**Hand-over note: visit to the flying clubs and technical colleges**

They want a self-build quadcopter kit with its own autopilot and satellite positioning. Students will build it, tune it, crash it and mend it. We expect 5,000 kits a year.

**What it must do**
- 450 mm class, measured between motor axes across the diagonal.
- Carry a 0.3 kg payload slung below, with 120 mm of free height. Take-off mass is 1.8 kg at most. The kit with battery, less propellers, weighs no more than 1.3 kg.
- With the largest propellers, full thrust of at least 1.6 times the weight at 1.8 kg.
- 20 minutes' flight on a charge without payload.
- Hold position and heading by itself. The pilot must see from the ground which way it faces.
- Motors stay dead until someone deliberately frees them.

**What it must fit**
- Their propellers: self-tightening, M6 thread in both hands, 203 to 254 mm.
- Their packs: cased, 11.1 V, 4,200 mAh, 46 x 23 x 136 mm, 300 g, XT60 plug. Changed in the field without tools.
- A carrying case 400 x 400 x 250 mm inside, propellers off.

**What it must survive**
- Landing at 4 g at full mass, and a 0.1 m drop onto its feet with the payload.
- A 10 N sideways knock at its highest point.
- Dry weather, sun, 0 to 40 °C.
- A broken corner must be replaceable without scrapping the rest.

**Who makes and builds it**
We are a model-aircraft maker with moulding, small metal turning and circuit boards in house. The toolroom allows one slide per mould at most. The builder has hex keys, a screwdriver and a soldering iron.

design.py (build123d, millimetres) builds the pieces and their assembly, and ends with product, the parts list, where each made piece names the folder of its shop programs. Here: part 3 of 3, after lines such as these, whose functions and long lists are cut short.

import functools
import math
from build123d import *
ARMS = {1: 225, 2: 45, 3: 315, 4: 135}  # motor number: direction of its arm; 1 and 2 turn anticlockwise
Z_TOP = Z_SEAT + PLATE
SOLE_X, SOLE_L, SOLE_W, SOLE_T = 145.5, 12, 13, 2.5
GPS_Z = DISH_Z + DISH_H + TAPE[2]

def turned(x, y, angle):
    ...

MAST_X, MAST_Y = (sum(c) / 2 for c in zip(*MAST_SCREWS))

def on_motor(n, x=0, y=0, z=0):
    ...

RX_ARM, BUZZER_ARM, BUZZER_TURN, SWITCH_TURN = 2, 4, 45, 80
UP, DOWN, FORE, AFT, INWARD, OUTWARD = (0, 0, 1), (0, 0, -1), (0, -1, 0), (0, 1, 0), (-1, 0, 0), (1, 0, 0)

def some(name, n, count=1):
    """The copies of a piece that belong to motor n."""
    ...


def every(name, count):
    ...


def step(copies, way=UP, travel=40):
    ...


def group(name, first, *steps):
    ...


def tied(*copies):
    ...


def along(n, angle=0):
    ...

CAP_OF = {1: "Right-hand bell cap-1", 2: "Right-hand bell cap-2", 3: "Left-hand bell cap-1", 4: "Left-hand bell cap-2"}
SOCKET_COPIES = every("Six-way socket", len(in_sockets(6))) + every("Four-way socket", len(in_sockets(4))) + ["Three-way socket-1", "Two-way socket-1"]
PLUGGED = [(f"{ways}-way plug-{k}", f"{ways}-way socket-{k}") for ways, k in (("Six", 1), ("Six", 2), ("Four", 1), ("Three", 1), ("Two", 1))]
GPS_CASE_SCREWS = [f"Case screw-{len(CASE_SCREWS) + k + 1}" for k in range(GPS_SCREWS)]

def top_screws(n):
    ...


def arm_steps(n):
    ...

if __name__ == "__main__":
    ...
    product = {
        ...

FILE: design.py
        "order": [
            *(s for n in ARMS for s in arm_steps(n)),
            group("mount", "Mount plate-1", step(every("Damper", 4), UP, 15), step("Mount plate-2", UP, 10)),
            group("autopilot board", "Autopilot board-1", step(SOCKET_COPIES, UP, 10), step("Servo header-1", DOWN, 10)),
            group("autopilot", "Autopilot tray-1", step("@autopilot board", UP, 20), step("Autopilot cover-1", UP, 15), step(every("Case screw", 4), DOWN, 20)),
            group("GPS", "GPS tray-1", step("GPS board-1", UP, 10), step("Patch antenna-1", UP, 10), step("GPS cover-1", UP, 15), step(GPS_CASE_SCREWS, DOWN, 15)),
            group("mast", "Mast stem-1", step("Mast rod-1", UP, 15), step("Mast nut-1", UP, 160), step("Mast dish-1", UP, 15), step("Tape-1", UP, 5), step("@GPS", UP, 10)),
            # the pack comes from its maker built like this, and isn't opened
            group("battery", "Battery case-1", *(step(c, FORE, 110) for c in every("Battery cell", 3)), step("Battery nose-1", FORE, 30), step("Battery grip-1", FORE, 5)),
            group("lower plate", "Lower plate-1", step([*every("Battery pad", 2), "Tape-5"], UP, 10), step("Power module-1", UP, 20), *tied("Module tie-1")),
            # each arm is keyed and screwed to the top plate; then, upside down, the lower plate goes onto their pegs, and each leg into its window
            {"put": ["Top plate-1"]},
            *(s for n in ARMS for s in (step(f"@arm {n}", DOWN, 20), step(top_screws(n), UP, 15))), *tied("Middle tie-1"),
            step("@lower plate", DOWN, 20),
            *(s for n in ARMS for s in (step(f"Leg-{n}", DOWN, 20), step(some("Leg washer", n, 2), DOWN, 10), step(some("Leg screw", n, 2), DOWN, 20))),
            step("Mast base-1", UP, 10), step(every("Long screw", 2), UP, 25),
            step(every("Mount pad", 2), UP, 10), step("@mount", UP, 25), step(every("Autopilot pad", 2), UP, 10), step("@autopilot", UP, 30),
            step([plug for plug, _ in PLUGGED], UP, 10), *(step(plug, AFT, 15) for plug in every("Servo plug", 5)),
            step("@mast", UP, 30), step("Hinge screw-1", OUTWARD, 15),
            step(["Tape-2", "Tape-3", "Tape-4"], UP, 10), step(["Receiver-1", "Buzzer-1", "Safety switch-1"], UP, 25), *tied("Receiver tie-1"), step("Servo plug-6", along(RX_ARM, 180), 8),
            step("@battery", FORE, 150), step("Strap buckle-1", UP, 20), step("Strap buckle-2", INWARD, 60),
            *({"put": [strap], "in_place": "threaded"} for strap in ("Battery strap-1", "Middle strap-1")),
            step(["Battery socket-1", "Balance plug-1"], UP, 15), step("Battery plug-1", INWARD, 15),
        ],
        "show": [
            {"move": {f"motor {n}": (1 if n < 3 else -1) * 360 for n in ARMS}, "seconds": 1.5},
            {"move": {f"motor {n}": (1 if n < 3 else -1) * 2160 for n in ARMS}, "seconds": 2.5, "steady": True},
            {"move": {f"motor {n}": 3960 if n < 3 else -3240 for n in ARMS}, "seconds": 2, "steady": True},
        ],
        "spec": {
            "grams": 1155,  # estimate: the sum of the kit's groups, without propellers
            "volts": 11.1,
            "run_hours": 0.33,
            "mates": [[CAP_OF[n], "M6"] for n in ARMS],  # self-tightening propellers, 203 to 254 mm, screw on for flight
            "loads": [*({"on": f"Motor base-{n}", "newtons": 8, "way": list(UP), "at": list(on_motor(n).position)} for n in ARMS),  # full thrust
                      *({"on": f"Leg-{n}", "newtons": 18, "way": list(UP), "at": [*turned(SOLE_X, 0, a), 0]} for n, a in ARMS.items()),  # 1.8 kg landing at 4 g
                      {"on": "Mast dish-1", "newtons": 10, "way": list(OUTWARD), "at": [MAST_X, MAST_Y, Z_TOP + GPS_Z]}],  # a knock
        },
    }
